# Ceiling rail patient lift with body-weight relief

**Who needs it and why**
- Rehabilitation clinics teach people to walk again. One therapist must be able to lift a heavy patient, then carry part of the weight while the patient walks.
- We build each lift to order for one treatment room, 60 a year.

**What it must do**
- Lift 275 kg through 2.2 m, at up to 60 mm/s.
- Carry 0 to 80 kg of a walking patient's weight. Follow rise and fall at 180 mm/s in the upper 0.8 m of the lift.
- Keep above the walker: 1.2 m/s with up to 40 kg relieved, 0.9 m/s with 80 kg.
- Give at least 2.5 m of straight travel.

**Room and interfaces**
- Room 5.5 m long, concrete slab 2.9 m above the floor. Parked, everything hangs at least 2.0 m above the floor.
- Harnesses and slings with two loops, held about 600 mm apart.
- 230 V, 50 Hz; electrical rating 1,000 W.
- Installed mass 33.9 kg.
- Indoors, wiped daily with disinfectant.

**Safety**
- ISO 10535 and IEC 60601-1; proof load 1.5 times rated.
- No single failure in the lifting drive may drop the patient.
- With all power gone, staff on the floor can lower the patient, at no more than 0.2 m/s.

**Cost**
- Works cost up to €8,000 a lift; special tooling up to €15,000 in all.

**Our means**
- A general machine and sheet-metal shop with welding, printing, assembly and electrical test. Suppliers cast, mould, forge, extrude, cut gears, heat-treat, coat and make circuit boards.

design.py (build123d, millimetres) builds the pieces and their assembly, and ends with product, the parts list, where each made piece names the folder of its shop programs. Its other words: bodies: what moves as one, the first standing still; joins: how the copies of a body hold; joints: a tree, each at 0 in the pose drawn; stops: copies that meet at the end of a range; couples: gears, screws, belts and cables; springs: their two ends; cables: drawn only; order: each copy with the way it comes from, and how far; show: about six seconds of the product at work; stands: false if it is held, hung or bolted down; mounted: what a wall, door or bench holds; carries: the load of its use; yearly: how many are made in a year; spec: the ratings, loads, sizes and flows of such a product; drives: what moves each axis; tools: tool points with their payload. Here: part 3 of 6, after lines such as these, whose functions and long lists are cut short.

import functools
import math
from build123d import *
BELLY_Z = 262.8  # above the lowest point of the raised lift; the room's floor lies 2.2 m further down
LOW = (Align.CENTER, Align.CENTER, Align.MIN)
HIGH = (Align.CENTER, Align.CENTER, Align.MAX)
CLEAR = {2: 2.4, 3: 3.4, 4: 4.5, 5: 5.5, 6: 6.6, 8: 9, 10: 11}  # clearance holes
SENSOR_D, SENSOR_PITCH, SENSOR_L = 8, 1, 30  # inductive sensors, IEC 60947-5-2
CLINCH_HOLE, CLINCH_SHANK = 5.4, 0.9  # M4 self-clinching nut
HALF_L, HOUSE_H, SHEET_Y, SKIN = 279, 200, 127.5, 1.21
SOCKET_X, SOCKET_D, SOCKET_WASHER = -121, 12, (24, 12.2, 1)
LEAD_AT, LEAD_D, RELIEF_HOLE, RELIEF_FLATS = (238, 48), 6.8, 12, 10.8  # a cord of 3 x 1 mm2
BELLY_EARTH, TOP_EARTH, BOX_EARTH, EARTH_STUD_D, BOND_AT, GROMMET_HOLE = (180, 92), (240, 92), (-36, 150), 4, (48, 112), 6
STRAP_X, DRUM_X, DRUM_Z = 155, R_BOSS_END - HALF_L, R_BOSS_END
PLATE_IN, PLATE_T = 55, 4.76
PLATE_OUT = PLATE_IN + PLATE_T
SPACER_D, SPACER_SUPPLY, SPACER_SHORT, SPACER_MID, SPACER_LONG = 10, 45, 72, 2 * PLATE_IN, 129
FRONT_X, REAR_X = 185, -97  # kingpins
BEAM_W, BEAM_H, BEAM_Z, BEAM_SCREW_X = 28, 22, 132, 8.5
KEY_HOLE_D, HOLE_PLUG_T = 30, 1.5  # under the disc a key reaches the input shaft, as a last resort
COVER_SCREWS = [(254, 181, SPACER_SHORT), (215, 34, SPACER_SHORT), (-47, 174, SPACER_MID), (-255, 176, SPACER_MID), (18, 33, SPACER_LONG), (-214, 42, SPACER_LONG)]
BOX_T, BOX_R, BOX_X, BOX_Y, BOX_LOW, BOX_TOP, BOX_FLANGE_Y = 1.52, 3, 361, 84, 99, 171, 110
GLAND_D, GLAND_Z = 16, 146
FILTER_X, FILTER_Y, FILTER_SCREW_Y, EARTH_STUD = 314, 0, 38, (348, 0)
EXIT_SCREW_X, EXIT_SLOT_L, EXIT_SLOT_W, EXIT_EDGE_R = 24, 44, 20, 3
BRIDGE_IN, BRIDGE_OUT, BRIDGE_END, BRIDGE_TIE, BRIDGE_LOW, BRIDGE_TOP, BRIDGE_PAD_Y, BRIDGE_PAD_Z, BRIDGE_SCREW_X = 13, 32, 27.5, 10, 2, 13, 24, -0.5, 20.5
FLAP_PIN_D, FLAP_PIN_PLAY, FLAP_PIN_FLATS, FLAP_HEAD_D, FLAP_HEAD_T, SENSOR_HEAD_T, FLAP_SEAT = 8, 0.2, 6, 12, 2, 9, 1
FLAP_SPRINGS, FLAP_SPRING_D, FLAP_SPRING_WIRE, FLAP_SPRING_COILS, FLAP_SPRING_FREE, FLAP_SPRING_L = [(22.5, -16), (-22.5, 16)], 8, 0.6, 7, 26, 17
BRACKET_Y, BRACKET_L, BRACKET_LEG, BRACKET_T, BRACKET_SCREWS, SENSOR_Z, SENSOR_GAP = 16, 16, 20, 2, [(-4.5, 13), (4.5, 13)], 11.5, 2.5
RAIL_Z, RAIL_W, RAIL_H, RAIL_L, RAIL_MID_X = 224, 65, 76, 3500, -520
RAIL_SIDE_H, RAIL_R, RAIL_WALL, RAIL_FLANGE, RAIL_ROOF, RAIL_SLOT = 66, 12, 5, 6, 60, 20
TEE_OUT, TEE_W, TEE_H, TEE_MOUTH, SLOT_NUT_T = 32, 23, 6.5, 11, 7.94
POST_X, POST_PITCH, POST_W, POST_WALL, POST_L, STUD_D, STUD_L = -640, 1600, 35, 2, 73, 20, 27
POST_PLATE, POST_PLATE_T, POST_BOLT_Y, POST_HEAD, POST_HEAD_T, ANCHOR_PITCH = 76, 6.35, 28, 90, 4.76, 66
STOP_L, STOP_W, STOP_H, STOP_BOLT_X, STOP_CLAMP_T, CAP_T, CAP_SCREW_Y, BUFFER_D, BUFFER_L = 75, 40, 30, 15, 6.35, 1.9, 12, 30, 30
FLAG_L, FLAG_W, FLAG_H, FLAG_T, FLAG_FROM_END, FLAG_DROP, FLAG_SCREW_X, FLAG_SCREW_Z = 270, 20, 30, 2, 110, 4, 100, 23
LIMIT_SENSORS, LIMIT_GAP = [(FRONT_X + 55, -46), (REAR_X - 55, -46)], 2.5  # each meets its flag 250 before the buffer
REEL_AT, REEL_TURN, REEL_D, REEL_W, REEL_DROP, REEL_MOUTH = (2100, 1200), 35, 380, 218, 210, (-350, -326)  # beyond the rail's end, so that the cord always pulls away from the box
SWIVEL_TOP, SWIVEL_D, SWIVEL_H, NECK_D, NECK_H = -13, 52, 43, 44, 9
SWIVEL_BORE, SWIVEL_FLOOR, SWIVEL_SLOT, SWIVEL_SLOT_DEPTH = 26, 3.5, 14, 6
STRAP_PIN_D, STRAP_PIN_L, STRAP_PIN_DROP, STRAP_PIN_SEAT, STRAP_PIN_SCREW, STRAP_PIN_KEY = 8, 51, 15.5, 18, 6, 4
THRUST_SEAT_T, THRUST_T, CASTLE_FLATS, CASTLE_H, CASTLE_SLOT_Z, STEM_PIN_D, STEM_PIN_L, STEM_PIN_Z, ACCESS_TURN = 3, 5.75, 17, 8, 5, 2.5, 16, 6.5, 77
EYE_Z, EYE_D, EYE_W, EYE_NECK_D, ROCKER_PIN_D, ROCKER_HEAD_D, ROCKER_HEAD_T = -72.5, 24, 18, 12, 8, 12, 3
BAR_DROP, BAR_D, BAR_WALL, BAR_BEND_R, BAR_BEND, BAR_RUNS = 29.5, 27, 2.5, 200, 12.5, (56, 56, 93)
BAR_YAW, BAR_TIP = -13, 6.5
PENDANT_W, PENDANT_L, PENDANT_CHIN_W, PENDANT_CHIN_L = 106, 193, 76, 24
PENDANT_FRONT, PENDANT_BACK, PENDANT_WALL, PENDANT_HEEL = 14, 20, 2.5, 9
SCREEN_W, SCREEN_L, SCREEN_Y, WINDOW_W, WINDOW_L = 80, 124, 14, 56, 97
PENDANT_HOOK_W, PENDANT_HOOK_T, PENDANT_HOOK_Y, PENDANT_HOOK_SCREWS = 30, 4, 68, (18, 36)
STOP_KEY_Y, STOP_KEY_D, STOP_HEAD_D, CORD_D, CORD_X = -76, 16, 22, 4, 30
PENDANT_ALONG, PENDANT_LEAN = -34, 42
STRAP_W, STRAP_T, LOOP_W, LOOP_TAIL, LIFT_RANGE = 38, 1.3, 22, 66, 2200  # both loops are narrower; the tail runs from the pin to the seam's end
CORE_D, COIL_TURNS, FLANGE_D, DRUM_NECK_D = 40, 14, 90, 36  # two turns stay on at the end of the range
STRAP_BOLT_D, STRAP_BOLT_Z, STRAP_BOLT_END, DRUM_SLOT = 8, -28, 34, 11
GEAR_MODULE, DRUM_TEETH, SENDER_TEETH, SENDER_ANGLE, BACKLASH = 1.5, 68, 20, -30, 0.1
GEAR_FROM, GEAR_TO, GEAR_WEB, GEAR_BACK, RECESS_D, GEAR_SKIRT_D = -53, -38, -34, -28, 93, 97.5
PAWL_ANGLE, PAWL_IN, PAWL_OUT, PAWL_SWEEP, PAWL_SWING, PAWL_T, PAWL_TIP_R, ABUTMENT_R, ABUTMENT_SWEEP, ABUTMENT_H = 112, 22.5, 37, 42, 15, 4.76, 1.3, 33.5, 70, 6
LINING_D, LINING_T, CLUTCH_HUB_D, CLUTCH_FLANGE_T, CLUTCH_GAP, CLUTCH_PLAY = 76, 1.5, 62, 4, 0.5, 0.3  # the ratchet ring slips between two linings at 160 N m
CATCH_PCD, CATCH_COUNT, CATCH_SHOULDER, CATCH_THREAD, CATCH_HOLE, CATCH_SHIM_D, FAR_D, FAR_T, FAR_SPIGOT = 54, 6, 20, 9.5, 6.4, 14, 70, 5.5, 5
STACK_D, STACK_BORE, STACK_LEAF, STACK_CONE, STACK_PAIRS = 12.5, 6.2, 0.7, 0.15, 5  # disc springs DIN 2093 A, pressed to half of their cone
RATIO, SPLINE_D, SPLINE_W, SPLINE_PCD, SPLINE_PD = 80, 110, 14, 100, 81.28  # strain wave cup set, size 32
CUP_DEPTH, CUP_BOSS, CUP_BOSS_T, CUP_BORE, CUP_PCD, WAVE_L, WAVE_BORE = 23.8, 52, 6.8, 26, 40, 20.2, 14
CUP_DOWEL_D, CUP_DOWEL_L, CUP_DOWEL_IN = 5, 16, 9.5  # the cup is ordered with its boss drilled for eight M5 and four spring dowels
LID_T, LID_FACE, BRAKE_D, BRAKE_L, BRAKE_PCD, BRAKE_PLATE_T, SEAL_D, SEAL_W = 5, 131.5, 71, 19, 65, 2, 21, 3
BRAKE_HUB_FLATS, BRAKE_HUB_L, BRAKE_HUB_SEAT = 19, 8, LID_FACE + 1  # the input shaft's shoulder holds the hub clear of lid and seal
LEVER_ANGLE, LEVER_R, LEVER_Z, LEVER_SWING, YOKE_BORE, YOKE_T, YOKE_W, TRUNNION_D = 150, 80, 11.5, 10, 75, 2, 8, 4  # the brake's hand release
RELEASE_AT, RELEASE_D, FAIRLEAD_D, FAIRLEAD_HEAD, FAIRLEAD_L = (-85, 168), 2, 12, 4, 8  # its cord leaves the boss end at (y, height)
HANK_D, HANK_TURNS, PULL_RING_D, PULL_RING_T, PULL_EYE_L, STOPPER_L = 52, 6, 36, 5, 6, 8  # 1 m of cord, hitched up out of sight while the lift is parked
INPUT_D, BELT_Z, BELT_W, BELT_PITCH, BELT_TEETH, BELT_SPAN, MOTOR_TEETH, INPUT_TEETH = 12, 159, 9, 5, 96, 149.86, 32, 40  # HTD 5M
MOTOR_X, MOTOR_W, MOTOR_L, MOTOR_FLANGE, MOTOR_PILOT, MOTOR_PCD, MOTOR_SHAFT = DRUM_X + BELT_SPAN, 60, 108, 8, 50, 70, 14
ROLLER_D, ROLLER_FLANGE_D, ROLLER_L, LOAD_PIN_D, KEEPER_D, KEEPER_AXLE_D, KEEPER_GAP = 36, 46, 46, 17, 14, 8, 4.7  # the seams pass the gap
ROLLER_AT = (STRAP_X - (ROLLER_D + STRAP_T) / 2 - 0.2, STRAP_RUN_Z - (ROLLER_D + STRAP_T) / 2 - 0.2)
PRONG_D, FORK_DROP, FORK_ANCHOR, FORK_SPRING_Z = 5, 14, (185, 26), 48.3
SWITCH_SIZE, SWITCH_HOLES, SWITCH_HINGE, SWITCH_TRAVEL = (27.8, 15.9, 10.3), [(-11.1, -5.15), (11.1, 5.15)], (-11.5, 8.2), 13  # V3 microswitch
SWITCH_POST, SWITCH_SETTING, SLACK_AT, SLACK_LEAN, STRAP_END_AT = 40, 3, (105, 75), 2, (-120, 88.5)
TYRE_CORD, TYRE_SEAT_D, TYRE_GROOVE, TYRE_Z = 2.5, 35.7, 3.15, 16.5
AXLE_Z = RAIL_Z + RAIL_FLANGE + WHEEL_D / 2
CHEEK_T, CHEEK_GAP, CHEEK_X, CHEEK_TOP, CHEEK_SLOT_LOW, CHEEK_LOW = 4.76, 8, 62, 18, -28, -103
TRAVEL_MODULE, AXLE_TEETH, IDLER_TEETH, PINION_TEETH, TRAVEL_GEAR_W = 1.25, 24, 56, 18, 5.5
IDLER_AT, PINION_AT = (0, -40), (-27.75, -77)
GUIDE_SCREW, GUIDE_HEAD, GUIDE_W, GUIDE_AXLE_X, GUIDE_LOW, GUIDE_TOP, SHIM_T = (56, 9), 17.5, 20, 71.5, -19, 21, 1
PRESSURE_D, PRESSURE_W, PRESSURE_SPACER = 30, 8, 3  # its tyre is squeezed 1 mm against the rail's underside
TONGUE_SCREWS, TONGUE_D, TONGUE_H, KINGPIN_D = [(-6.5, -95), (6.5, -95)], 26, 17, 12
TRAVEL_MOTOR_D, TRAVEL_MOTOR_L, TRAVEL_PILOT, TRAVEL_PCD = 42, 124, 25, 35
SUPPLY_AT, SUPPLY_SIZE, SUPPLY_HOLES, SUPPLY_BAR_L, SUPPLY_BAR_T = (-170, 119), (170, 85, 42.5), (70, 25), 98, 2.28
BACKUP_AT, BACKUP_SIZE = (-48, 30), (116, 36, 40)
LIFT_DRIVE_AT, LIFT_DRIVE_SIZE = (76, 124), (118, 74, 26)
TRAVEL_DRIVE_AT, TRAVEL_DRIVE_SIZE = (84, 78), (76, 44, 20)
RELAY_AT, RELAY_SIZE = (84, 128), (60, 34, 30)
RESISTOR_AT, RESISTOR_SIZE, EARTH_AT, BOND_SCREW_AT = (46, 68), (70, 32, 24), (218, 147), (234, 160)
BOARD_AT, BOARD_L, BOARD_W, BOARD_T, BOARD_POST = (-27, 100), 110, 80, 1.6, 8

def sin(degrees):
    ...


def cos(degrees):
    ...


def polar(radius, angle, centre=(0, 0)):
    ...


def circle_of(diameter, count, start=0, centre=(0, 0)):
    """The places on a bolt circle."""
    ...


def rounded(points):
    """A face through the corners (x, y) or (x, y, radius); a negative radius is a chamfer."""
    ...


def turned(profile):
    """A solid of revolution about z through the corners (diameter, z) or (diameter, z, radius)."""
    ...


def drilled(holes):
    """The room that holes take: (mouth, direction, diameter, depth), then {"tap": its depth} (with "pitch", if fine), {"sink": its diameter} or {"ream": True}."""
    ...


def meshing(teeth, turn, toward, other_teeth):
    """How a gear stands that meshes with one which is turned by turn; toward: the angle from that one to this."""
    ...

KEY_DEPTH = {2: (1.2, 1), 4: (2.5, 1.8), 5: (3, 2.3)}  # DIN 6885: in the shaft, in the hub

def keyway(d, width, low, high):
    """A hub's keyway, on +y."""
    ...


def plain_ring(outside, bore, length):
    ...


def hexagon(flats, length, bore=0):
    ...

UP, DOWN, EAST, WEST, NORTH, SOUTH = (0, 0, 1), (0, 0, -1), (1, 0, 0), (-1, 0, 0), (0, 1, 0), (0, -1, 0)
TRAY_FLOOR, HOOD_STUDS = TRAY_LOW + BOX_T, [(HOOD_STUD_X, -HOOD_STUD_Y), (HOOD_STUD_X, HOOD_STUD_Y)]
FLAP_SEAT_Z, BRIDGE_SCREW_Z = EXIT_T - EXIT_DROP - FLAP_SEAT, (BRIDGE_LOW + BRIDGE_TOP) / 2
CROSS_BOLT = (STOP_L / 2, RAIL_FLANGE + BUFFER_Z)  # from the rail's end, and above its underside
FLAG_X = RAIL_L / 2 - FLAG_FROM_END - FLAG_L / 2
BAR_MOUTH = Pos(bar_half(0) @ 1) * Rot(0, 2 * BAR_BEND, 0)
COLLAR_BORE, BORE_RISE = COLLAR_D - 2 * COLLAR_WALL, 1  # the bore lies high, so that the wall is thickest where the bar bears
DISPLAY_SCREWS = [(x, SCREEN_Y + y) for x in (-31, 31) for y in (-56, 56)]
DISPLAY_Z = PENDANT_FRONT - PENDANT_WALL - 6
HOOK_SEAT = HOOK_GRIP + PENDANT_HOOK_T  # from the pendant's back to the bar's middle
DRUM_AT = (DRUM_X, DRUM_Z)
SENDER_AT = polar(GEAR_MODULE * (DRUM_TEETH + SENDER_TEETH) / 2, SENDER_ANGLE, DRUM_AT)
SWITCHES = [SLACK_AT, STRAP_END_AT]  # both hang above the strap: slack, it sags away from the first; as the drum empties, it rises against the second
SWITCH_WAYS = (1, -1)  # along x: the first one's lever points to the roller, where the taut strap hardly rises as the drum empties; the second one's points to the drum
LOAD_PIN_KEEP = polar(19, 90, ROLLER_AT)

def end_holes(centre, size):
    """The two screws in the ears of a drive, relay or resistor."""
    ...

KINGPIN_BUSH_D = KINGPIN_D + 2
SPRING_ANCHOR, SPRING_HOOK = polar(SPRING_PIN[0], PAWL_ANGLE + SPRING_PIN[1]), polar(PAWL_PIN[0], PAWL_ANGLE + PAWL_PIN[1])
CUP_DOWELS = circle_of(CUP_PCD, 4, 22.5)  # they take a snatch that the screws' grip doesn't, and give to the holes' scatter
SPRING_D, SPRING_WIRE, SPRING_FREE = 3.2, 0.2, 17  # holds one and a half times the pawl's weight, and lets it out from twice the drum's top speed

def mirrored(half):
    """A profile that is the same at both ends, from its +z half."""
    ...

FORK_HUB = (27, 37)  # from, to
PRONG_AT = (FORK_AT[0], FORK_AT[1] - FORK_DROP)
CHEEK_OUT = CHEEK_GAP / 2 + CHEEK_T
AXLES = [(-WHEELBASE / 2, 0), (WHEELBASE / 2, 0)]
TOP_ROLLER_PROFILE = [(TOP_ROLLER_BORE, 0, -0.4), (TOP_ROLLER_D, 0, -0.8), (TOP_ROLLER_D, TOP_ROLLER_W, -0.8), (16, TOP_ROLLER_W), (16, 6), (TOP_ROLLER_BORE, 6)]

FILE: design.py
def make_top_roller():
    with BuildPart() as roller:
        add(turned(TOP_ROLLER_PROFILE))
    return roller.part


KINGPIN_SEAT = BEAM_Z + BEAM_H / 2 + 1 - AXLE_Z  # on the bush's flange
KINGPIN_SHOULDER = KINGPIN_SEAT - BEAM_H - 0.5
KINGPIN_END = KINGPIN_SHOULDER - 17
KINGPIN_PROFILE = [(0, KINGPIN_END), (10, KINGPIN_END, -1.1), (10, KINGPIN_SHOULDER - 2.5), (8, KINGPIN_SHOULDER - 2.5), (8, KINGPIN_SHOULDER), (KINGPIN_D - 0.03, KINGPIN_SHOULDER, -0.5),
                   (KINGPIN_D - 0.03, KINGPIN_SEAT), (TONGUE_D, KINGPIN_SEAT, -0.5), (TONGUE_D, CHEEK_LOW + TONGUE_H, -0.5), (0, CHEEK_LOW + TONGUE_H)]
KINGPIN_HOLES = [((x, -CHEEK_GAP / 2, z), NORTH, 5.1, CHEEK_GAP + 2) for x, z in TONGUE_SCREWS]


def make_kingpin():
    """The bogie is lined up with the straight rail on it, and then clamped by its nut."""
    with BuildPart() as pin:
        add(turned(KINGPIN_PROFILE))
        with Locations(*[(0, side * (CHEEK_GAP + TONGUE_D) / 2, CHEEK_LOW) for side in (-1, 1)]):
            Box(2 * TONGUE_D, TONGUE_D, TONGUE_H, align=LOW, mode=Mode.SUBTRACT)
        add(drilled(KINGPIN_HOLES), mode=Mode.SUBTRACT)
    return pin.part


# ---------------------------------------------------------------- standard parts

HEADS = {"ISO4762": {3: (5.5, 3), 4: (7, 4), 5: (8.5, 5), 6: (10, 6), 8: (13, 8), 10: (16, 10)}, "ISO7380": {3: (5.7, 1.65), 4: (7.6, 2.2), 5: (9.5, 2.75), 6: (10.5, 3.3)},
         "ISO7045": {4: (8, 3.1), 5: (9.5, 3.7)}, "TAPPING": {2.2: (4.2, 1.8), 2.9: (5.5, 2.4)}, "ISO4017": {8: (13, 5.3)}}
NUTS = {"ISO4032": {4: (7, 3.2, 3.2)}, "ISO4035": {6: (10, 3, 3), 8: (13, 4, 4)}, "ISO10511": {4: (7, 3.2, 5), 5: (8, 4.7, 6.2), 8: (13, 6.8, 9.2), 10: (16, 8.4, 11.4)}}
WASHERS = {4: (4.3, 9, 0.8), 5: (5.3, 10, 1), 6: (6.4, 12, 1.6), 8: (8.4, 16, 1.6), 10: (10.5, 20, 2)}
CIRCLIPS = {8: (7.6, 0.8, 3.2), 12: (11.5, 1, 3.3), 14: (13.4, 1, 3.5)}  # groove, thickness, lug


@functools.cache
def make_screw(standard, d, length):
    head, high = HEADS.get(standard, {}).get(d, (d, 0))
    with BuildPart() as screw:
        Cylinder(d / 2, length, align=HIGH)
        if standard == "ISO4017":
            add(hexagon(head, high))
        elif standard == "ISO10642":
            Cone(d / 2, 1.12 * d, 0.62 * d, align=HIGH)
        elif high:
            add(turned([(0, 0), (head, 0), (head, high, 0.1 * d if standard == "ISO4762" else 0.8 * high), (0, high)]))
        if standard in ("ISO7045", "TAPPING"):
            with Locations((0, 0, high)):
                Box(d, 0.2 * d, 0.6 * high, align=HIGH, mode=Mode.SUBTRACT)
                Box(0.2 * d, d, 0.6 * high, align=HIGH, mode=Mode.SUBTRACT)
        elif standard != "ISO4017":
            with Locations((0, 0, high - 0.35 * d)):
                add(hexagon({"ISO4762": 0.78, "ISO4026": 0.5}.get(standard, 0.63) * d, d), mode=Mode.SUBTRACT)
    return screw.part


def make_nut(standard, d):
    flats, high, total = NUTS[standard][d]
    with BuildPart() as nut:
        add(hexagon(flats, high, d))
        add(plain_ring(0.95 * flats, d, total))
    return nut.part


def make_castle_nut():
    """DIN 937 M10."""
    with BuildPart() as nut:
        add(hexagon(CASTLE_FLATS, CASTLE_H, 10))
        with Locations((0, 0, CASTLE_SLOT_Z)):
            for turn in (0, 60, 120):
                Box(STEM_PIN_D + 0.3, 2 * CASTLE_FLATS, CASTLE_H, align=LOW, rotation=(0, 0, turn), mode=Mode.SUBTRACT)
    return nut.part


def make_spring_pin(d, length):
    """ISO 8752; it runs down from z = 0."""
    with BuildPart() as pin:
        add(turned([(0.6 * d, -length), (d, -length, -0.25), (d, 0, -0.25), (0.6 * d, 0)]))
        with Locations((0, -d / 2)):
            Box(0.3, d, length, align=HIGH, mode=Mode.SUBTRACT)
    return pin.part


def make_shaft_seal():
    """z = 0 faces the grease."""
    return turned([(SEAL_D, 0, -0.2), (SEAL_D, SEAL_W), (16, SEAL_W), (16, 2), (15, 0.6), (16, 0.2), (17, 2), (19, 2), (19, 0)])


def make_washer(d):
    bore, outside, thick = WASHERS[d]
    return plain_ring(outside, bore, thick)


def make_dowel(d, length):
    return turned([(0, 0), (d, 0, -min(0.5, d / 10)), (d, length, -min(0.5, d / 10)), (0, length)])


def make_necked_pin(length):
    """DIN 1469: a spring's hook lies in its neck."""
    return turned([(0, 0), (2, 0, -0.2), (2, length - 2.7), (1.2, length - 2.7), (1.2, length - 1.9), (2, length - 1.9), (2, length, -0.2), (0, length)])


def make_key(width, length):
    """DIN 6885 A; it lies along z, its underside on y = 0."""
    with BuildPart() as key:
        with BuildSketch(Plane((0, 0, 0), UP, NORTH)):
            SlotOverall(length, width)
        extrude(amount=width)
    return key.part


def make_circlip(d):
    groove, thick, lug = CIRCLIPS[d]
    with BuildPart() as ring:
        with BuildSketch():
            with Locations((0, 0.35)):
                Circle(groove / 2 + 1.4)
            Rectangle(0.8 * groove, groove / 2 + lug, align=(Align.CENTER, Align.MAX))
            Circle(groove / 2 + lug, mode=Mode.INTERSECT)
            Circle(groove / 2, mode=Mode.SUBTRACT)
            Rectangle(0.25 * groove, groove, align=(Align.CENTER, Align.MAX), mode=Mode.SUBTRACT)
        extrude(amount=thick)
    return ring.part


def make_clinch_nut():
    return turned([(4, -CLINCH_SHANK), (CLINCH_HOLE, -CLINCH_SHANK), (CLINCH_HOLE, 0), (7.9, 0), (7.9, 2), (4, 2)])


def make_stud():
    return turned([(0, 0), (4, 0), (4, 10, -0.45), (0, 10)])


def make_shoulder_screw(length, thread):
    """Shoulder 6, thread M5; z = 0 is the shoulder's end."""
    with BuildPart() as screw:
        add(turned([(0, -thread), (5, -thread), (5, 0), (5.98, 0), (5.98, length), (10, length), (10, length + 4.5, -0.4), (0, length + 4.5)]))
        with Locations((0, 0, length + 2.1)):
            add(hexagon(3, 3), mode=Mode.SUBTRACT)
    return screw.part


PAIR_H = 2 * STACK_LEAF + STACK_CONE
STACK_L = STACK_PAIRS * PAIR_H
CATCH_SHIM_T = CATCH_SHOULDER - CLUTCH_GAP - PLATE_T - FAR_T - STACK_L  # chosen on the bench, to set the slip torque


def make_spring_stack():
    """Nested pairs of disc springs, laid alternately, as they stand pressed; the lowest rests on its outer edge."""
    pair = [(STACK_D, 0), (STACK_D, PAIR_H - STACK_CONE), (STACK_BORE + 1, PAIR_H), (STACK_BORE, PAIR_H), (STACK_BORE, STACK_CONE), (STACK_D - 1, 0)]
    with BuildPart() as stack:
        for k in range(STACK_PAIRS):
            add(turned([(d, k * PAIR_H + (PAIR_H - z if k % 2 else z)) for d, z in pair]))
    return stack.part


BEARINGS = {"626": (6, 19, 6), "6800": (10, 19, 5), "6802": (15, 24, 5), "F6902": (15, 28, 7), "6805": (25, 37, 7), "6903": (17, 30, 7), "6810": (50, 65, 7)}


def raceway(size, gap):
    """The inner ring's outside with the balls' track, from the top down; the outer ring's balls and seals stand off it by gap."""
    bore, outside, width = BEARINGS[size]
    land, track = bore + 0.32 * (outside - bore) + 2 * gap, bore + 0.24 * (outside - bore) + 2 * gap
    return land, [(land, 0.65 * width - gap), (track, 0.65 * width - gap), (track, 0.35 * width + gap), (land, 0.35 * width + gap)]


def make_inner_ring(size):
    (bore, _, width), (land, track) = BEARINGS[size], raceway(size, 0)
    return turned([(bore, 0), (bore, width), (land, width), *track, (land, 0)])


def make_outer_ring(size):
    (bore, outside, width), (seal, balls) = BEARINGS[size], raceway(size, 0.05)
    lip = outside - 0.28 * (outside - bore)
    flange = [(outside, width - 1.5), (outside + 2.5, width - 1.5), (outside + 2.5, width)] if size[0] == "F" else [(outside, width)]
    return turned([(seal, 0.3), (lip, 0.3), (lip, 0), (outside, 0), *flange, (lip, width), (lip, width - 0.3), (seal, width - 0.3), *balls])


def make_pressure_tyre():
    """A 626 bearing's outer ring with its tyre cast on."""
    side = (PRESSURE_W - 6) / 2
    with BuildPart() as roller:
        add(make_outer_ring("626"))
        add(turned([(19, -side), (PRESSURE_D, -side, 0.8), (PRESSURE_D, 6 + side, 0.8), (19, 6 + side)]))
    return roller.part


def make_thrust_seat():
    """AXK 1024: the thin washer with its caged needles."""
    return turned([(10.1, 0), (24, 0, 0.2), (24, 1), (23, 1), (23, THRUST_SEAT_T), (10.1, THRUST_SEAT_T)])


def make_thrust_washer():
    return turned([(10, THRUST_SEAT_T), (24, THRUST_SEAT_T), (24, THRUST_T, 0.3), (10, THRUST_T)])


def make_kingpin_bush():
    return turned([(KINGPIN_D, -19), (KINGPIN_BUSH_D, -19, -0.3), (KINGPIN_BUSH_D, 0), (20, 0), (20, 1), (KINGPIN_D, 1)])


def make_buffer():
    return turned([(0, -10), (8, -10), (8, 0), (BUFFER_D, 0), (BUFFER_D, BUFFER_L, 2), (0, BUFFER_L)])


# ---------------------------------------------------------------- bought units

def make_circular_spline():
    with BuildPart() as ring:
        add(turned([(1.002 * SPLINE_PD, 0), (SPLINE_D, 0, -1), (SPLINE_D, SPLINE_W, -1), (1.002 * SPLINE_PD, SPLINE_W)]))
        with PolarLocations(SPLINE_PCD / 2, 12):
            Hole(CLEAR[5] / 2)
    return ring.part


def make_flexspline():
    d, low = 0.993 * SPLINE_PD, -CUP_DEPTH
    with BuildPart() as cup:
        add(turned([(CUP_BORE, low), (CUP_BOSS, low), (CUP_BOSS, low + 0.5), (d - 8, low + 0.5), (d - 1, low + 4), (d - 1, -1), (d, 0), (d, SPLINE_W), (d - 3, SPLINE_W), (d - 3, low + 4.5), (d - 9, low + 1.5),
                    (CUP_BOSS, low + 1.5), (CUP_BOSS, low + CUP_BOSS_T), (CUP_BORE, low + CUP_BOSS_T)]))
        with PolarLocations(CUP_PCD / 2, 8):
            Hole(CLEAR[5] / 2)
        with Locations(*CUP_DOWELS):
            Hole(CUP_DOWEL_D / 2)
    return cup.part


def make_wave_generator():
    d, top, balls = 0.95 * SPLINE_PD, SPLINE_W - 0.3, 0.82 * SPLINE_PD
    with BuildPart() as plug:
        add(turned([(WAVE_BORE, 0), (d, 0), (d, top), (balls + 4.5, top), (balls + 4.5, top - 4), (balls - 4.5, top - 4), (balls - 4.5, top), (31.4, top), (31.4, WAVE_L), (WAVE_BORE, WAVE_L)]))
        add(keyway(WAVE_BORE, 5, 0, WAVE_L), mode=Mode.SUBTRACT)
    return plug.part


BRAKE_SEAT = 14  # under the screws' heads


def make_brake_magnet():
    """With the steel friction plate that shuts its back."""
    armature = BRAKE_PLATE_T + 3.2
    with BuildPart() as brake:
        add(turned([(24, 0), (BRAKE_D, 0), (BRAKE_D, BRAKE_L, -0.5), (22.4, BRAKE_L), (22.4, armature), (57, armature), (57, BRAKE_PLATE_T), (24, BRAKE_PLATE_T)]))
        with PolarLocations(BRAKE_PCD / 2, 3, 90):
            Hole(CLEAR[3] / 2)
            with Locations((2, 0, BRAKE_SEAT)):
                Box(11, 7, BRAKE_L, align=LOW, mode=Mode.SUBTRACT)
        with Locations(*[Rot(0, 0, LEVER_ANGLE + turn) * Pos(BRAKE_D / 2 - 1, 0, LEVER_Z) * Rot(0, 90, 0) for turn in (-90, 90)]):
            Cylinder(TRUNNION_D / 2, (YOKE_BORE - BRAKE_D) / 2 + YOKE_T + 2, align=LOW)
    return brake.part


def make_brake_lever():
    """A yoke on the magnet's trunnions, which lie along y. Tipped toward -z it draws the armature off the rotor; let go, the brake's springs bring it back."""
    inside, outside = YOKE_BORE / 2, YOKE_BORE / 2 + YOKE_T
    with BuildPart() as lever:
        with BuildSketch():
            for r, mode in ((outside, Mode.ADD), (inside, Mode.SUBTRACT)):
                with Locations((-r / 2, 0)):
                    SlotCenterToCenter(r, 2 * r, mode=mode)
            with Locations((-YOKE_W / 2, 0)):
                Rectangle(YOKE_BORE, 2 * YOKE_BORE, align=(Align.MIN, Align.CENTER), mode=Mode.INTERSECT)
        extrude(amount=YOKE_W / 2, both=True)
        with BuildSketch():
            SlotCenterToCenter(2 * LEVER_R, 10)
            Circle(inside + YOKE_T / 2, mode=Mode.SUBTRACT)
            Rectangle(2 * LEVER_R, YOKE_BORE, align=(Align.MAX, Align.CENTER), mode=Mode.SUBTRACT)
            with Locations((LEVER_R, 0)):
                Circle(RELEASE_D, mode=Mode.SUBTRACT)
        extrude(amount=1.5, both=True)
        Cylinder(TRUNNION_D / 2 + 0.05, 2 * YOKE_BORE, rotation=(90, 0, 0), mode=Mode.SUBTRACT)
    return lever.part


def make_fairlead():
    """Bell-mouthed at both ends; z = 0 lies on the sheet's outside."""
    bore = 2 * RELEASE_D + 1
    return turned([(bore, -FAIRLEAD_L, 3), (FAIRLEAD_D, -FAIRLEAD_L), (FAIRLEAD_D, 0), (18, 0), (18, FAIRLEAD_HEAD, 1.5), (bore, FAIRLEAD_HEAD, 4)])


def make_cord_stopper():
    """Crimped on the cord. It meets the fairlead when the lever has swung, and takes whatever more the hand pulls."""
    return turned([(RELEASE_D, -STOPPER_L / 2), (8, -STOPPER_L / 2, 1), (8, STOPPER_L / 2, 1), (RELEASE_D, STOPPER_L / 2)])


def make_pull_ring():
    """The cord is knotted in its eye, whose mouth lies on z = 0."""
    with BuildPart() as ring:
        with Locations((0, 0, -PULL_EYE_L + PULL_RING_T - PULL_RING_D / 2 - 2)):
            Torus((PULL_RING_D - PULL_RING_T) / 2, PULL_RING_T / 2, rotation=(0, 90, 0))
        Cylinder(PULL_RING_T / 2 + 1, PULL_EYE_L + 2.5, align=HIGH)
        Cylinder(RELEASE_D / 2, PULL_EYE_L + 2.5, align=HIGH, mode=Mode.SUBTRACT)
    return ring.part


def make_brake_rotor():
    """It slides on its hub, so that no thrust of the shaft reaches the linings."""
    with BuildPart() as rotor:
        with BuildSketch(Plane.XY.offset(BRAKE_PLATE_T + 0.2)):
            Circle(28)
            RegularPolygon(BRAKE_HUB_FLATS / 2 + 0.05, 6, major_radius=False, rotation=30, mode=Mode.SUBTRACT)
        extrude(amount=2.8)
    return rotor.part


def make_brake_hub():
    with BuildPart() as hub:
        with BuildSketch():
            RegularPolygon(BRAKE_HUB_FLATS / 2, 6, major_radius=False, rotation=30)
        extrude(amount=BRAKE_HUB_L)
        Cylinder(BRAKE_HUB_FLATS / 2 - 0.1, BELT_Z - BRAKE_HUB_SEAT - PULLEY_FACE / 2 - PULLEY_FLANGE, align=LOW)
        Hole(INPUT_D / 2)
        add(keyway(INPUT_D, 4, 0, 2 * BRAKE_L), mode=Mode.SUBTRACT)
    return hub.part


PULLEY_FACE, PULLEY_FLANGE, PULLEY_HUB, BELT_LAND, BELT_BACK = BELT_W + 2, 1.5, 8, 0.57, 1.17
PULLEY_L = PULLEY_HUB + PULLEY_FACE + 2 * PULLEY_FLANGE
INPUT_R, MOTOR_R = [teeth * BELT_PITCH / (2 * math.pi) for teeth in (INPUT_TEETH, MOTOR_TEETH)]
BELT_SLANT = math.degrees(math.asin((INPUT_R - MOTOR_R) / BELT_SPAN))
BELT_RUN = BELT_SPAN * cos(BELT_SLANT)


def make_pulley(teeth, bore, hub, key):
    """The hub's end lies on z = 0, its set screw on +x."""
    r, low = teeth * BELT_PITCH / (2 * math.pi) - BELT_LAND, PULLEY_HUB + PULLEY_FLANGE
    with BuildPart() as pulley:
        add(turned([(bore, 0), (hub, 0), (hub, PULLEY_HUB), (2 * r + 5, PULLEY_HUB), (2 * r + 5, low), (2 * r, low), (2 * r, low + PULLEY_FACE), (2 * r + 5, low + PULLEY_FACE), (2 * r + 5, PULLEY_L), (bore, PULLEY_L)]))
        with BuildSketch(Plane.XY.offset(low)):
            with PolarLocations(r, teeth):
                RectangleRounded(4.32, 3.25, 1.48)
        extrude(amount=PULLEY_FACE, mode=Mode.SUBTRACT)
        add(drilled([((hub / 2, 0, PULLEY_HUB / 2), WEST, 4, hub / 2)]), mode=Mode.SUBTRACT)
        add(keyway(bore, key, 0, PULLEY_L), mode=Mode.SUBTRACT)
    return pulley.part


def on_belt(s, out):
    """The point s along the belt, clockwise from the top of the large pulley, and so far outside the pitch line."""
    wrap = MOTOR_R * math.radians(180 - 2 * BELT_SLANT)
    if s < BELT_RUN:
        return polar(s, -BELT_SLANT, polar(INPUT_R + out, 90 - BELT_SLANT))
    if s < BELT_RUN + wrap:
        return polar(MOTOR_R + out, 90 - BELT_SLANT - math.degrees((s - BELT_RUN) / MOTOR_R), (BELT_SPAN, 0))
    if s < 2 * BELT_RUN + wrap:
        return polar(s - BELT_RUN - wrap, 180 + BELT_SLANT, polar(MOTOR_R + out, BELT_SLANT - 90, (BELT_SPAN, 0)))
    return polar(INPUT_R + out, BELT_SLANT - 90 - math.degrees((s - 2 * BELT_RUN - wrap) / INPUT_R))


def make_belt():
    tooth = [(-1.75, 0), (-1.35, 1), (-0.6, 1.9), (0.6, 1.9), (1.35, 1), (1.75, 0)]
    with BuildPart() as belt:
        with BuildSketch():
            with BuildLine():
                big, small = [[polar(r + BELT_BACK, angle, (x, 0)) for angle in (90 - BELT_SLANT, back, BELT_SLANT - 90)] for r, x, back in ((INPUT_R, 0, 180), (MOTOR_R, BELT_SPAN, 0))]
                ThreePointArc(*big)
                ThreePointArc(*small)
                Line(big[0], small[0])
                Line(big[2], small[2])
            make_face()
            Polygon(*[on_belt((k + 0.5) * BELT_PITCH + s, 0.02 - BELT_LAND - deep) for k in range(BELT_TEETH) for s, deep in tooth][::-1], align=None, mode=Mode.SUBTRACT)
        extrude(amount=BELT_W / 2, both=True)
    return belt.part


MOTOR_SCREWS, MOTOR_PLUGS, MOTOR_PLUG_H = circle_of(MOTOR_PCD, 4, 45), (-32, -56), 10


def make_lift_motor():
    """Its face lies on z = 0."""
    with BuildPart() as motor:
        with BuildSketch():
            RectangleRounded(MOTOR_W, MOTOR_W, 3)
        extrude(amount=-MOTOR_FLANGE)
        with BuildSketch():
            add(rounded([(x * MOTOR_W / 2, y * MOTOR_W / 2, -18) for x, y in ((1, 1), (-1, 1), (-1, -1), (1, -1))]))
        extrude(amount=-MOTOR_L)
        Cylinder(MOTOR_PILOT / 2, 3, align=LOW)
        with Locations(*[(0, MOTOR_W / 2, z) for z in MOTOR_PLUGS]):
            Box(18, 2 * MOTOR_PLUG_H, 16)
        add(drilled([((0, 0, 3), DOWN, MOTOR_SHAFT + 0.1, 64), *[((*p, 0), DOWN, CLEAR[5], MOTOR_FLANGE) for p in MOTOR_SCREWS]]), mode=Mode.SUBTRACT)
    return motor.part


def flatted_shaft(d, low, high, flat_from, depth):
    """The flat faces +x."""
    with BuildPart(mode=Mode.PRIVATE) as shaft:
        add(turned([(0, low), (d, low), (d, high, -0.3), (0, high)]))
        with Locations((d / 2 - depth, 0, flat_from)):
            Box(d, d, high, align=(Align.MIN, Align.CENTER, Align.MIN), mode=Mode.SUBTRACT)
    return shaft.part


def keyed_shaft(d, low, high, key_z, width, length):
    """A motor's shaft with its key, which lies on +y."""
    with BuildPart() as shaft:
        add(turned([(0, low), (d, low), (d, high, -0.4), (0, high)]))
        with Locations((0, d / 2 - KEY_DEPTH[width][0], key_z)):
            add(make_key(width, length))
    return shaft.part


def make_lift_rotor():
    return keyed_shaft(MOTOR_SHAFT, -60, 30, 18, 5, 20)


def make_travel_motor():
    with BuildPart() as motor:
        add(turned([(0, -TRAVEL_MOTOR_L), (TRAVEL_MOTOR_D, -TRAVEL_MOTOR_L, 2), (TRAVEL_MOTOR_D, -36), (TRAVEL_MOTOR_D - 2, -36), (TRAVEL_MOTOR_D - 2, -35), (TRAVEL_MOTOR_D, -35), (TRAVEL_MOTOR_D, 0, -0.5),
                    (TRAVEL_PILOT - 0.03, 0), (TRAVEL_PILOT - 0.03, 2), (8.1, 2), (8.1, -31), (0, -31)]))
        add(drilled([((*p, 0), DOWN, 3, 8) for p in circle_of(TRAVEL_PCD, 4, 45)]), mode=Mode.SUBTRACT)
    return motor.part


def make_travel_rotor():
    return keyed_shaft(8, -30, 16, CHEEK_OUT, 2, 8)


def make_wheel_tyre():
    with BuildPart() as tyre:
        Torus((TYRE_SEAT_D + TYRE_CORD) / 2, TYRE_CORD / 2)
    return tyre.part


ENCODER_D, ENCODER_L, ENCODER_SCREWS = 38, 35, circle_of(30, 3, SENDER_ANGLE)


def make_height_encoder():
    with BuildPart() as encoder:
        add(turned([(0, -ENCODER_L), (ENCODER_D, -ENCODER_L, 2), (ENCODER_D, 0), (19.97, 0), (19.97, 4), (6.1, 4), (6.1, -16), (0, -16)]))
        add(drilled([((*p, 0), DOWN, 3, 6) for p in ENCODER_SCREWS]), mode=Mode.SUBTRACT)
    return encoder.part


def make_encoder_shaft():
    return flatted_shaft(6, -15, 24, 14, 0.5)


POT_BUSH, POT_L = 9, 11


def make_angle_sensor():
    return turned([(0, -POT_L), (16.5, -POT_L, 1), (16.5, 0), (7, 0), (7, POT_BUSH), (6.1, POT_BUSH), (6.1, -4), (0, -4)])


def make_angle_shaft():
    return flatted_shaft(6, -3.8, PLATE_OUT - FORK_HUB[0], PLATE_OUT - FORK_HUB[1], 1.5)


LOAD_HEAD_L, LOAD_TAB = 16, 3


def make_load_pin():
    """A strain-gauged axle; z = 0 lies under its head."""
    reach = math.dist(LOAD_PIN_KEEP, ROLLER_AT)
    with BuildPart() as pin:
        add(turned([(0, -LOAD_HEAD_L), (22, -LOAD_HEAD_L, -1), (22, 0), (LOAD_PIN_D - 0.01, 0), (LOAD_PIN_D - 0.01, 2 * PLATE_OUT + 2, -1), (0, 2 * PLATE_OUT + 2)]))
        with BuildSketch():
            SlotCenterPoint((0, reach / 2), (0, reach), 12)
            with Locations((0, reach)):
                Circle(CLEAR[4] / 2, mode=Mode.SUBTRACT)
        extrude(amount=-LOAD_TAB)
    return pin.part


SWITCH_TAB = 8


def make_switch():
    length, high, thick = SWITCH_SIZE
    with BuildPart() as body:
        with BuildSketch():
            RectangleRounded(length, high, 2.5)
            with Locations(*SWITCH_HOLES):
                Circle(1.55, mode=Mode.SUBTRACT)
        extrude(amount=thick)
        with Locations((0, -high / 2, thick / 2), (6, -high / 2, thick / 2)):
            Box(0.5, 2 * SWITCH_TAB, 4.8)
        with Locations((*SWITCH_HINGE, thick / 2)):
            Box(3, 3, 7)
            Box(8, 4, 4.4, mode=Mode.SUBTRACT)
            Cylinder(0.5, 7)
    return body.part


def make_switch_lever():
    """Origin on its hinge, as it lies when pressed."""
    with BuildPart() as lever:
        with BuildSketch():
            Circle(1.2)
            add(rounded([(0, 0.6), (25, 0.6), (25, 3), (24.5, 3), (24.5, 1.1), (0, 1.1)]))
            with Locations((25, 3.6)):
                Circle(2.4)
            Circle(0.55, mode=Mode.SUBTRACT)
        extrude(amount=2.1, both=True)
    return lever.part


SENSOR_THREAD = SENSOR_L - 6


def make_inductive_sensor():
    """Its face lies on z = 0."""
    return turned([(0, 0), (SENSOR_D, 0, -0.4), (SENSOR_D, SENSOR_THREAD), (6.5, SENSOR_THREAD), (6.5, SENSOR_L), (0, SENSOR_L)])


EAR_SHEET = 2


def eared_case(size, fins=0):
    """A drive, relay, resistor or battery, with a screw ear at each end."""
    length, width, high = size
    with BuildPart() as case:
        Box(length, width, EAR_SHEET, align=LOW)
        with BuildSketch():
            RectangleRounded(length - 18, width, 1.5)
        extrude(amount=high)
        with Locations(*end_holes((0, 0), size)):
            Hole(CLEAR[4] / 2)
        if fins:
            with Locations((0, -width / 2, high)):
                with GridLocations((length - 24) / fins, 0, fins, 1):
                    Box(3, width / 2, high / 3, align=(Align.CENTER, Align.MIN, Align.MAX), mode=Mode.SUBTRACT)
    return case.part


SUPPLY_SCREWS = [(i * SUPPLY_HOLES[0], k * SUPPLY_HOLES[1]) for i in (-1, 1) for k in (-1, 1)]


def make_power_supply():
    length, width, high = SUPPLY_SIZE
    with BuildPart() as supply:
        Box(length, width, high, align=LOW)
        with Locations((length / 2, 0, 18)):
            Box(34, width - 4, high, align=LOW, mode=Mode.SUBTRACT)
            with Locations((-8, 0, 0)):
                with GridLocations(0, 9.5, 1, 7):
                    Cylinder(3.2, 2, align=LOW)
        with Locations((-35, 0, high)):
            Cylinder(29, 3, align=HIGH, mode=Mode.SUBTRACT)  # the fan
            Cylinder(12, 3, align=HIGH)
        add(drilled([((*p, 0), UP, 4, 5) for p in SUPPLY_SCREWS]), mode=Mode.SUBTRACT)
    return supply.part


FILTER_SIZE = (2 * FILTER_SCREW_Y + 9, 45, 30)


def make_ring_terminal():
    with BuildPart() as tag:
        add(plain_ring(8, 4.3, 0.8))
        with Locations((3, 0, 0)):
            Box(6, 4, 0.8, align=(Align.MIN, Align.CENTER, Align.MIN))
        with Locations((8, 0, 0)):
            Box(8, 4.5, 4.5, align=(Align.MIN, Align.CENTER, Align.MIN))
    return tag.part


MAINS_D = 8


def make_gland():
    with BuildPart() as gland:
        add(turned([(MAINS_D, -8), (GLAND_D, -8), (GLAND_D, 0), (15.2, 0), (15.2, 5.5), (21.2, 5.5), (21.2, 19), (15.2, 25), (MAINS_D, 25)]))
        add(hexagon(19, 3.5, MAINS_D))
    return gland.part


RELIEF_HEAD_D, RELIEF_HEAD, RELIEF_TAIL, RELIEF_NECK = 15, 6.4, 9.6, 2.5


def make_lead_relief():
    """z = 0 lies on the sheet's outside; its two hinged halves close on the cord."""
    bore = RectangleRounded(LEAD_D, LEAD_D, LEAD_D / 2 - 0.01)
    with BuildPart() as bush:
        Cylinder(RELIEF_HOLE / 2 - 0.1, RELIEF_NECK, align=HIGH)
        with Locations((0, 0, -RELIEF_TAIL)):
            Cone(RELIEF_HOLE / 2 - 0.9, RELIEF_HOLE / 2 + 0.5, RELIEF_TAIL - RELIEF_NECK, align=LOW)
        Box(2 * RELIEF_HOLE, RELIEF_FLATS - 0.2, 2 * RELIEF_TAIL, mode=Mode.INTERSECT)
        with BuildSketch():
            Circle(RELIEF_HEAD_D / 2)
            Rectangle(RELIEF_HEAD_D, RELIEF_FLATS + 2.4, mode=Mode.INTERSECT)
        extrude(amount=RELIEF_HEAD)
        fillet(bush.faces().sort_by(Axis.Z)[-1].edges(), 0.8)
        extrude(Pos(0, 0, -RELIEF_TAIL) * bore, amount=RELIEF_TAIL + RELIEF_HEAD, mode=Mode.SUBTRACT)
        for y, z in ((0.5, -RELIEF_TAIL), (-0.5, -0.35 * RELIEF_TAIL), (0.5, 0.4 * RELIEF_HEAD)):  # ridges that bend and grip the cord stay between
            extrude(Pos(0, y, z) * bore, amount=0.4 * RELIEF_TAIL, mode=Mode.SUBTRACT)
        Box(2 * RELIEF_HOLE, 0.3, RELIEF_TAIL, align=HIGH, mode=Mode.SUBTRACT)
        Box(RELIEF_HEAD_D, 0.3, RELIEF_HEAD, align=(Align.MAX, Align.CENTER, Align.MIN), mode=Mode.SUBTRACT)
    return bush.part


def make_grommet():
    """z = 0 lies on the sheet's outside."""
    return turned([(4, 1.5), (9, 1.5, 0.6), (9, 0), (GROMMET_HOLE, 0), (GROMMET_HOLE, -1.5), (9, -1.5), (9, -3, 0.6), (4, -3)])


def make_hole_plug():
    """z = 0 lies under its head."""
    shank, deep = KEY_HOLE_D - 0.1, 10.1
    with BuildPart() as plug:
        add(turned([(0, 0), (shank - 2.7, 0), (shank - 2.7, -deep), (shank - 1, -deep), (shank + 1.1, -3.8), (shank, -1.5), (shank, 0), (35, 0), (35, HOLE_PLUG_T), (0, HOLE_PLUG_T)]))
        with Locations((0, 0, -0.8)):
            with PolarLocations(KEY_HOLE_D / 2, 6):
                Box(6, 2.6, deep, align=HIGH, mode=Mode.SUBTRACT)
    return plug.part


SOCKET_FRONT, SOCKET_BACK, PLUG_END = 9.5, 10, 35


def make_socket():
    """GX12; z = 0 is the panel's back."""
    return turned([(0, -SOCKET_BACK), (7, -SOCKET_BACK), (7, -6.5), (SOCKET_D, -6.5), (SOCKET_D, -2), (15, -2), (15, 0), (SOCKET_D, 0), (SOCKET_D, SOCKET_FRONT), (9.6, SOCKET_FRONT), (9.6, 1), (0, 1)])


def make_plug():
    return turned([(0, 1), (9.3, 1), (9.3, SOCKET_FRONT), (SOCKET_D, SOCKET_FRONT), (SOCKET_D, 4.5), (15, 4.5, -0.5), (15, 13, -0.5), (11, 13), (11, 15), (13, 15), (13, 25), (9, 29), (9, PLUG_END), (0, PLUG_END)])


def make_cable_hanger():
    """A clip on the supply cable, which runs along z."""
    with BuildPart() as clip:
        with BuildSketch():
            Circle(MAINS_D / 2 + 1.2)
            SlotCenterPoint((0, 9), (0, 15), 3)
            with Locations((0, 20)):
                Circle(5)
                Circle(3.5, mode=Mode.SUBTRACT)
            Circle(MAINS_D / 2, mode=Mode.SUBTRACT)
        extrude(amount=4, both=True)
    return clip.part


REEL_PLATE = 10


def make_reel():
    """Self-winding, in its bracket; z = 0 lies under the ceiling post."""
    with BuildPart() as reel:
        with Locations(Plane((0, 0, -REEL_DROP), EAST, SOUTH)):
            add(turned(mirrored([(REEL_D, 70, 20), (REEL_D / 2, 88), (70, 88), (70, REEL_W / 2), (0, REEL_W / 2)])))
        Box(POST_PLATE, REEL_W, REEL_PLATE, align=HIGH)
        with Locations(*[(0, side * (REEL_W - REEL_PLATE) / 2, 0) for side in (-1, 1)]):
            Box(POST_PLATE, REEL_PLATE, REEL_DROP, align=HIGH)
        with BuildSketch(Plane.XZ):
            x, z = REEL_MOUTH
            add(rounded([(0, -REEL_DROP), (x, z + 22, 8), (x, z - 22, 8), (0, -REEL_DROP - REEL_D / 2 + 10)]))
        extrude(amount=30, both=True)
        add(drilled([((0, side * POST_BOLT_Y, 0), DOWN, 8, REEL_PLATE) for side in (-1, 1)]), mode=Mode.SUBTRACT)
    return reel.part

def make_strap_coil():
    """This end is hot-cut to a tongue and looped in one ply, so that it threads up past the rollers. It lies on the drum's bolt and winds round the core; its seam is left out."""
    core, thick = CORE_D / 2, STRAP_T - 0.06
    with BuildPart() as coil:
        with BuildSketch():
            with BuildLine():
                ends = []
                for face in (0, thick):
                    halves = [[polar(core + face + k * STRAP_T / 2, 180 * k + angle, (0, k % 2 * STRAP_T / 2)) for angle in (90 if k else 100, 180, 270)] for k in range(2 * COIL_TURNS - 1)]
                    for arc in halves:
                        ThreePointArc(*arc)
                    ends.append((halves[0][0], halves[-1][2]))
                for inner, outer in zip(*ends):
                    Line(inner, outer)
            make_face()
        extrude(amount=STRAP_W / 2, both=True)
        with BuildSketch():
            Circle(STRAP_BOLT_D / 2 + thick)
            Circle(STRAP_BOLT_D / 2, mode=Mode.SUBTRACT)
            with Locations((-DRUM_SLOT / 2, 0)):
                Rectangle(thick, core + 0.3, align=(Align.MIN, Align.MIN))
        extrude(amount=LOOP_W / 2, both=True)
    return coil.part


LOOP_FOLD = STRAP_PIN_DROP + 1  # from the pin to the strap's full width


def make_strap_loop():
    """The edges are folded in round the pin: two plies in the eye, four in its throat. The seam's second ply lies on the keeper's side."""
    side = [(LOOP_W / 2, -STRAP_PIN_D), (LOOP_W / 2, STRAP_PIN_DROP - SWIVEL_SLOT_DEPTH + 0.5), (STRAP_W / 2, LOOP_FOLD), (STRAP_W / 2, LOOP_TAIL)]
    with BuildPart() as loop:
        with BuildSketch():
            Circle(STRAP_PIN_D / 2 + 2 * STRAP_T)
            Rectangle(4 * STRAP_T, LOOP_FOLD, align=(Align.CENTER, Align.MIN))
            with Locations((STRAP_T / 2, 0)):
                Rectangle(2 * STRAP_T, LOOP_TAIL, align=(Align.CENTER, Align.MIN))
            Circle(STRAP_PIN_D / 2, mode=Mode.SUBTRACT)
        extrude(amount=STRAP_W / 2, both=True)
        with BuildSketch(Plane((0, 0, 0), UP, WEST)):
            add(rounded(side + [(-z, y) for z, y in reversed(side)]))
        extrude(amount=STRAP_PIN_D, both=True, mode=Mode.INTERSECT)
    return loop.part


DISPLAY_T = 1.6


def make_display():
    """A touch screen on its controller board; z = 0 lies on the case's posts."""
    with BuildPart() as display:
        with Locations((0, SCREEN_Y)):
            Box(70, 120, DISPLAY_T, align=HIGH)
            Box(66, 104, PENDANT_FRONT - PENDANT_WALL - DISPLAY_Z, align=LOW)
            Box(44, 70, 6, align=HIGH)
        with Locations(*DISPLAY_SCREWS):
            Hole(1.6)
    return display.part


STOP_KEY_L = 24


def make_stop_switch():
    return turned([(0, -STOP_KEY_L), (13, -STOP_KEY_L), (13, -14), (STOP_KEY_D, -14), (STOP_KEY_D, 0), (19, 0), (19, 1.5, -0.5), (13.2, 1.5), (13.2, -6), (0, -6)])


def make_stop_button():
    """A mushroom, which a flat hand presses through its whole stroke."""
    return turned([(0, -4), (13, -4), (13, 4), (STOP_HEAD_D, 4), (STOP_HEAD_D, 8, 3), (0, 8)])


CORD_BUSH_L = 8


def make_cord_bush():
    return turned([(CORD_D, -PENDANT_WALL - 2), (10, -PENDANT_WALL - 2, -0.7), (10, -PENDANT_WALL), (8.2, -PENDANT_WALL), (8.2, 0), (10, 0), (6, CORD_BUSH_L), (CORD_D, CORD_BUSH_L)])


# ---------------------------------------------------------------- where everything stands

def at(x, y, z, way=UP, x_way=None):
    """A place in the unit's frame, with the piece's z along way."""
    return Plane((x, y, BELLY_Z + z), x_dir=x_way or (NORTH if way[0] else EAST), z_dir=way).location


def across(place, out, way=1, turn=0):
    """A place at (x, height), so far toward -y; the piece's z points to -y (way 1) or +y (way -1), its y up."""
    return at(place[0], -out, place[1], (0, -way, 0), (way, 0, 0)) * Rot(0, 0, turn)


def on_plate(places, side, lift=0):
    """On the outer face of the near (1) or far (-1) chassis plate, pointing out."""
    return [across(p, side * (PLATE_OUT + lift), side) for p in places]


def in_plate(places, side, lift=0):
    return [across(p, side * (PLATE_IN - lift), -side) for p in places]


def both(face, places):
    return face(places, 1) + face(places, -1)


def spacers(length):
    return [p[:2] for p in COVER_SCREWS if p[2] == length]


FLIP, RADIAL = Rot(180, 0, 0), Rot(0, 90, 0)
SIDES = (1, -1)
RAIL_TOP, FOOT_Z = RAIL_Z + RAIL_H, RAIL_Z + RAIL_H + STUD_L + POST_PLATE_T
HANGERS = [at(POST_X + k * POST_PITCH, 0, FOOT_Z) for k in (-1, 0, 1)]
REEL = at(*REEL_AT, FOOT_Z) * Rot(0, 0, REEL_TURN)
POSTS = HANGERS + [REEL]
POST_BOLTS = [hanger * Pos(0, side * POST_BOLT_Y, 0) for hanger in HANGERS for side in SIDES]
RAIL_ENDS = [at(RAIL_MID_X + side * RAIL_L / 2, 0, RAIL_Z, UP, (-side, 0, 0)) for side in SIDES]
STOP_BOLTS = [end * Pos(STOP_L / 2 + side * STOP_BOLT_X, 0, -STOP_CLAMP_T) * FLIP for end in RAIL_ENDS for side in SIDES]
CROSS_BOLTS = [across((RAIL_MID_X + side * (RAIL_L / 2 - CROSS_BOLT[0]), RAIL_Z + CROSS_BOLT[1]), RAIL_W / 2) for side in SIDES]
FLAGS = [at(RAIL_MID_X + side * FLAG_X, -RAIL_W / 2, RAIL_Z - FLAG_DROP, UP, WEST) for side in SIDES]
LIMIT_FACE = RAIL_Z - FLAG_DROP - LIMIT_GAP

DRUM = across(DRUM_AT, 0)
INPUT = across(DRUM_AT, 0, turn=180 / INPUT_TEETH - BELT_SLANT)
MOTOR_AT, MOTOR_FACE = (MOTOR_X, DRUM_Z), PLATE_OUT + SPACER_SHORT
MOTOR_ROTOR = across(MOTOR_AT, 0, turn=90 - BELT_SLANT - math.degrees((BELT_PITCH / 2 - BELT_RUN) / MOTOR_R))
PULLEY_MID = PULLEY_L - PULLEY_FLANGE - PULLEY_FACE / 2
INPUT_PULLEY, MOTOR_PULLEY = INPUT * Pos(0, 0, BELT_Z + PULLEY_MID) * Rot(0, 180, 0), MOTOR_ROTOR * Pos(0, 0, BELT_Z - PULLEY_MID)
SENDER = across(SENDER_AT, 0, turn=meshing(DRUM_TEETH, 0, SENDER_ANGLE, SENDER_TEETH))
SPRING_Z = GEAR_WEB - PAWL_T - SPRING_D / 2 - 0.2
SPRING_WAY = (Vector(SPRING_HOOK) - Vector(SPRING_ANCHOR)).normalized()
SPRING = DRUM * Plane(Vector(*SPRING_ANCHOR, SPRING_Z) + SPRING_WAY, z_dir=SPRING_WAY).location
CATCH = DRUM * Pos(0, 0, -PLATE_IN)
LEVER = DRUM * Pos(0, 0, LID_FACE + LEVER_Z) * Rot(0, 0, LEVER_ANGLE)
FAIRLEAD = at(-HALF_L, *RELEASE_AT, WEST)  # its x points to +y and its y down
LEVER_EYE, CORD_TURN = (LEVER * Pos(LEVER_R, 0, -4)).position, (FAIRLEAD * Pos(0, 0, -FAIRLEAD_L - 2)).position
PULL_WAY = (CORD_TURN - LEVER_EYE).normalized()
STOPPER = Plane(CORD_TURN - PULL_WAY * (LEVER_R * sin(LEVER_SWING) + STOPPER_L), z_dir=PULL_WAY).location
HANK_BEND, HANK_PITCH = 3.5 * RELEASE_D, 1.05 * RELEASE_D
HANK = FAIRLEAD * Pos(HANK_BEND, HANK_D / 2, HANK_BEND)
PULL_RING = HANK * Pos(HANK_BEND, HANK_BEND - HANK_D / 2, HANK_TURNS * HANK_PITCH) * Plane((0, 0, 0), UP, SOUTH).location
SWITCH_BODIES = [across(place, PLATE_IN - SWITCH_POST - SWITCH_SIZE[2] / 2, turn=180) * Rot(0, 180 if way > 0 else 0, 0) * Pos(0, 0, -SWITCH_SIZE[2] / 2) for place, way in zip(SWITCHES, SWITCH_WAYS)]
SWITCH_HINGES = [body * Pos(*SWITCH_HINGE, SWITCH_SIZE[2] / 2) for body in SWITCH_BODIES]
FORK_SPRING_WAY = (Vector(PRONG_AT) - Vector(FORK_ANCHOR)).normalized()
FORK_SPRING = across((0, 0), FORK_SPRING_Z) * Plane(Vector(FORK_ANCHOR) + FORK_SPRING_WAY, z_dir=FORK_SPRING_WAY).location
BRACKET = at(STRAP_X + EXIT_SCREW_X, BRACKET_Y, BRIDGE_TOP)
TOP_SENSOR = at(STRAP_X + EXIT_SCREW_X, FLAP_HEAD_D / 2 + SENSOR_GAP, BRIDGE_TOP + SENSOR_Z, NORTH)
FLAP_SPRING_SEATS = [at(STRAP_X + x, y, FLAP_SEAT_Z) for x, y in FLAP_SPRINGS]
CASES = {"Lift drive": (LIFT_DRIVE_AT, LIFT_DRIVE_SIZE, 1), "Braking resistor": (RESISTOR_AT, RESISTOR_SIZE, 1), "Travel drive": (TRAVEL_DRIVE_AT, TRAVEL_DRIVE_SIZE, -1), "Stop relay": (RELAY_AT, RELAY_SIZE, -1),
         "Backup battery": (BACKUP_AT, BACKUP_SIZE, -1)}
SUPPLY = on_plate([SUPPLY_AT], -1, SPACER_SUPPLY + SUPPLY_BAR_T)[0] * Rot(0, 0, 180)
BOARD = on_plate([BOARD_AT], -1, BOARD_POST)[0]


def bearing(frm, to):
    return math.degrees(math.atan2(to[1] - frm[1], to[0] - frm[0]))


BOGIES = [across((x, AXLE_Z), 0) for x in (FRONT_X, REAR_X)]  # the front one drives
KINGPINS = [at(x, 0, AXLE_Z) for x in (FRONT_X, REAR_X)]
IDLER_TURN = meshing(AXLE_TEETH, 0, bearing(AXLES[0], IDLER_AT), IDLER_TEETH)
AXLE_TURNS = [0, meshing(IDLER_TEETH, IDLER_TURN, bearing(IDLER_AT, AXLES[1]), AXLE_TEETH)]
AXLE_PLACES = [bogie * Pos(*axle) * Rot(0, 0, turn) for bogie in BOGIES for axle, turn in zip(AXLES, AXLE_TURNS)]
AXLE_ENDS = [axle * Rot(0, turn, 0) for axle in AXLE_PLACES for turn in (0, 180)]
IDLER = BOGIES[0] * Pos(*IDLER_AT) * Rot(0, 0, IDLER_TURN)
PINION = BOGIES[0] * Pos(*PINION_AT) * Rot(0, 0, meshing(IDLER_TEETH, IDLER_TURN, bearing(IDLER_AT, PINION_AT), PINION_TEETH))
PRESSURE_AXLES = [IDLER * Rot(turn, 0, 0) * Pos(0, 0, CHEEK_OUT + PRESSURE_SPACER) for turn in (0, 180)]
GUIDES = [pin * Rot(0, 0, turn) for pin in KINGPINS for turn in (0, 180)]
GUIDE_AXLES = [guide * Pos(GUIDE_AXLE_X, 0, z) * Rot(turn, 0, 0) * Pos(0, 0, SHIM_T) for z, turn in ((GUIDE_LOW, 180), (GUIDE_TOP, 0)) for guide in GUIDES]  # four in the slot, then four on top
IDLER_SCREW_L = 35

SOCKET = at(SOCKET_X, 0, SKIN, DOWN)
COVER_EARTHS = [(at(*BELLY_EARTH, 0, UP, WEST), SKIN), (at(*TOP_EARTH, HOUSE_H, DOWN, WEST), SKIN), (at(BOX_X, *BOX_EARTH, WEST, DOWN), BOX_T)]  # stud, sheet
TAG_T = 0.8
EARTH_TAGS = [at(*EARTH_STUD, TRAY_FLOOR) * Rot(0, 0, -90), on_plate([EARTH_AT], -1)[0] * Rot(0, 0, -90), *[stud * Pos(0, 0, sheet) for stud, sheet in COVER_EARTHS],
              at(*EARTH_STUD, TRAY_FLOOR + TAG_T) * Rot(0, 0, 90), on_plate([BOND_SCREW_AT], -1)[0] * Rot(0, 0, -135)]
HANGER_CLIP, MAINS_WAY = (443, 45, 113), (0.76, 0.56, -0.33)

SWIVEL = at(STRAP_X, 0, SWIVEL_TOP - SWIVEL_H)
STRAP_PIN = across((STRAP_X, SWIVEL_TOP - STRAP_PIN_DROP), 0)
EYE = at(STRAP_X, 0, EYE_Z) * Rot(0, 0, BAR_YAW)
TIPPED = EYE * Rot(0, -BAR_TIP, 0)
BARREL, ROCKER, COLLAR = TIPPED * Rot(90, 0, 0), TIPPED * RADIAL, TIPPED * Pos(0, 0, -BAR_DROP)
BAR = COLLAR * Pos(0, 0, BORE_RISE + (BAR_D - COLLAR_BORE) / 2)  # it lies on the collar's floor
BAR_ENDS = [BAR, BAR * Rot(0, 0, 180)]
BAR_MOUTHS = [end * BAR_MOUTH for end in BAR_ENDS]
CLIP = BAR * Pos(PENDANT_ALONG, 0, 0) * Rot(0, 0, 180) * Rot(90 + PENDANT_LEAN, 0, 0)
PENDANT = CLIP * Pos(0, -PENDANT_HOOK_Y, HOOK_SEAT + PENDANT_BACK)
STOP_KEY = PENDANT * Pos(0, STOP_KEY_Y, PENDANT_FRONT)
CORD_BUSH = PENDANT * Pos(CORD_X, PENDANT_L / 2, -7) * Rot(-90, 0, 0)

AT = {
    "Rail": [at(RAIL_MID_X, 0, RAIL_Z)],
    "Slot nut": [hanger * Pos(0, 0, RAIL_Z + RAIL_SIDE_H + TEE_H - SLOT_NUT_T - FOOT_Z) for hanger in HANGERS],
    "Hanger stud": [hanger * Pos(0, 0, RAIL_TOP - FOOT_Z) for hanger in HANGERS],
    "Hanger plate": [hanger * Pos(0, 0, -POST_PLATE_T) for hanger in HANGERS],
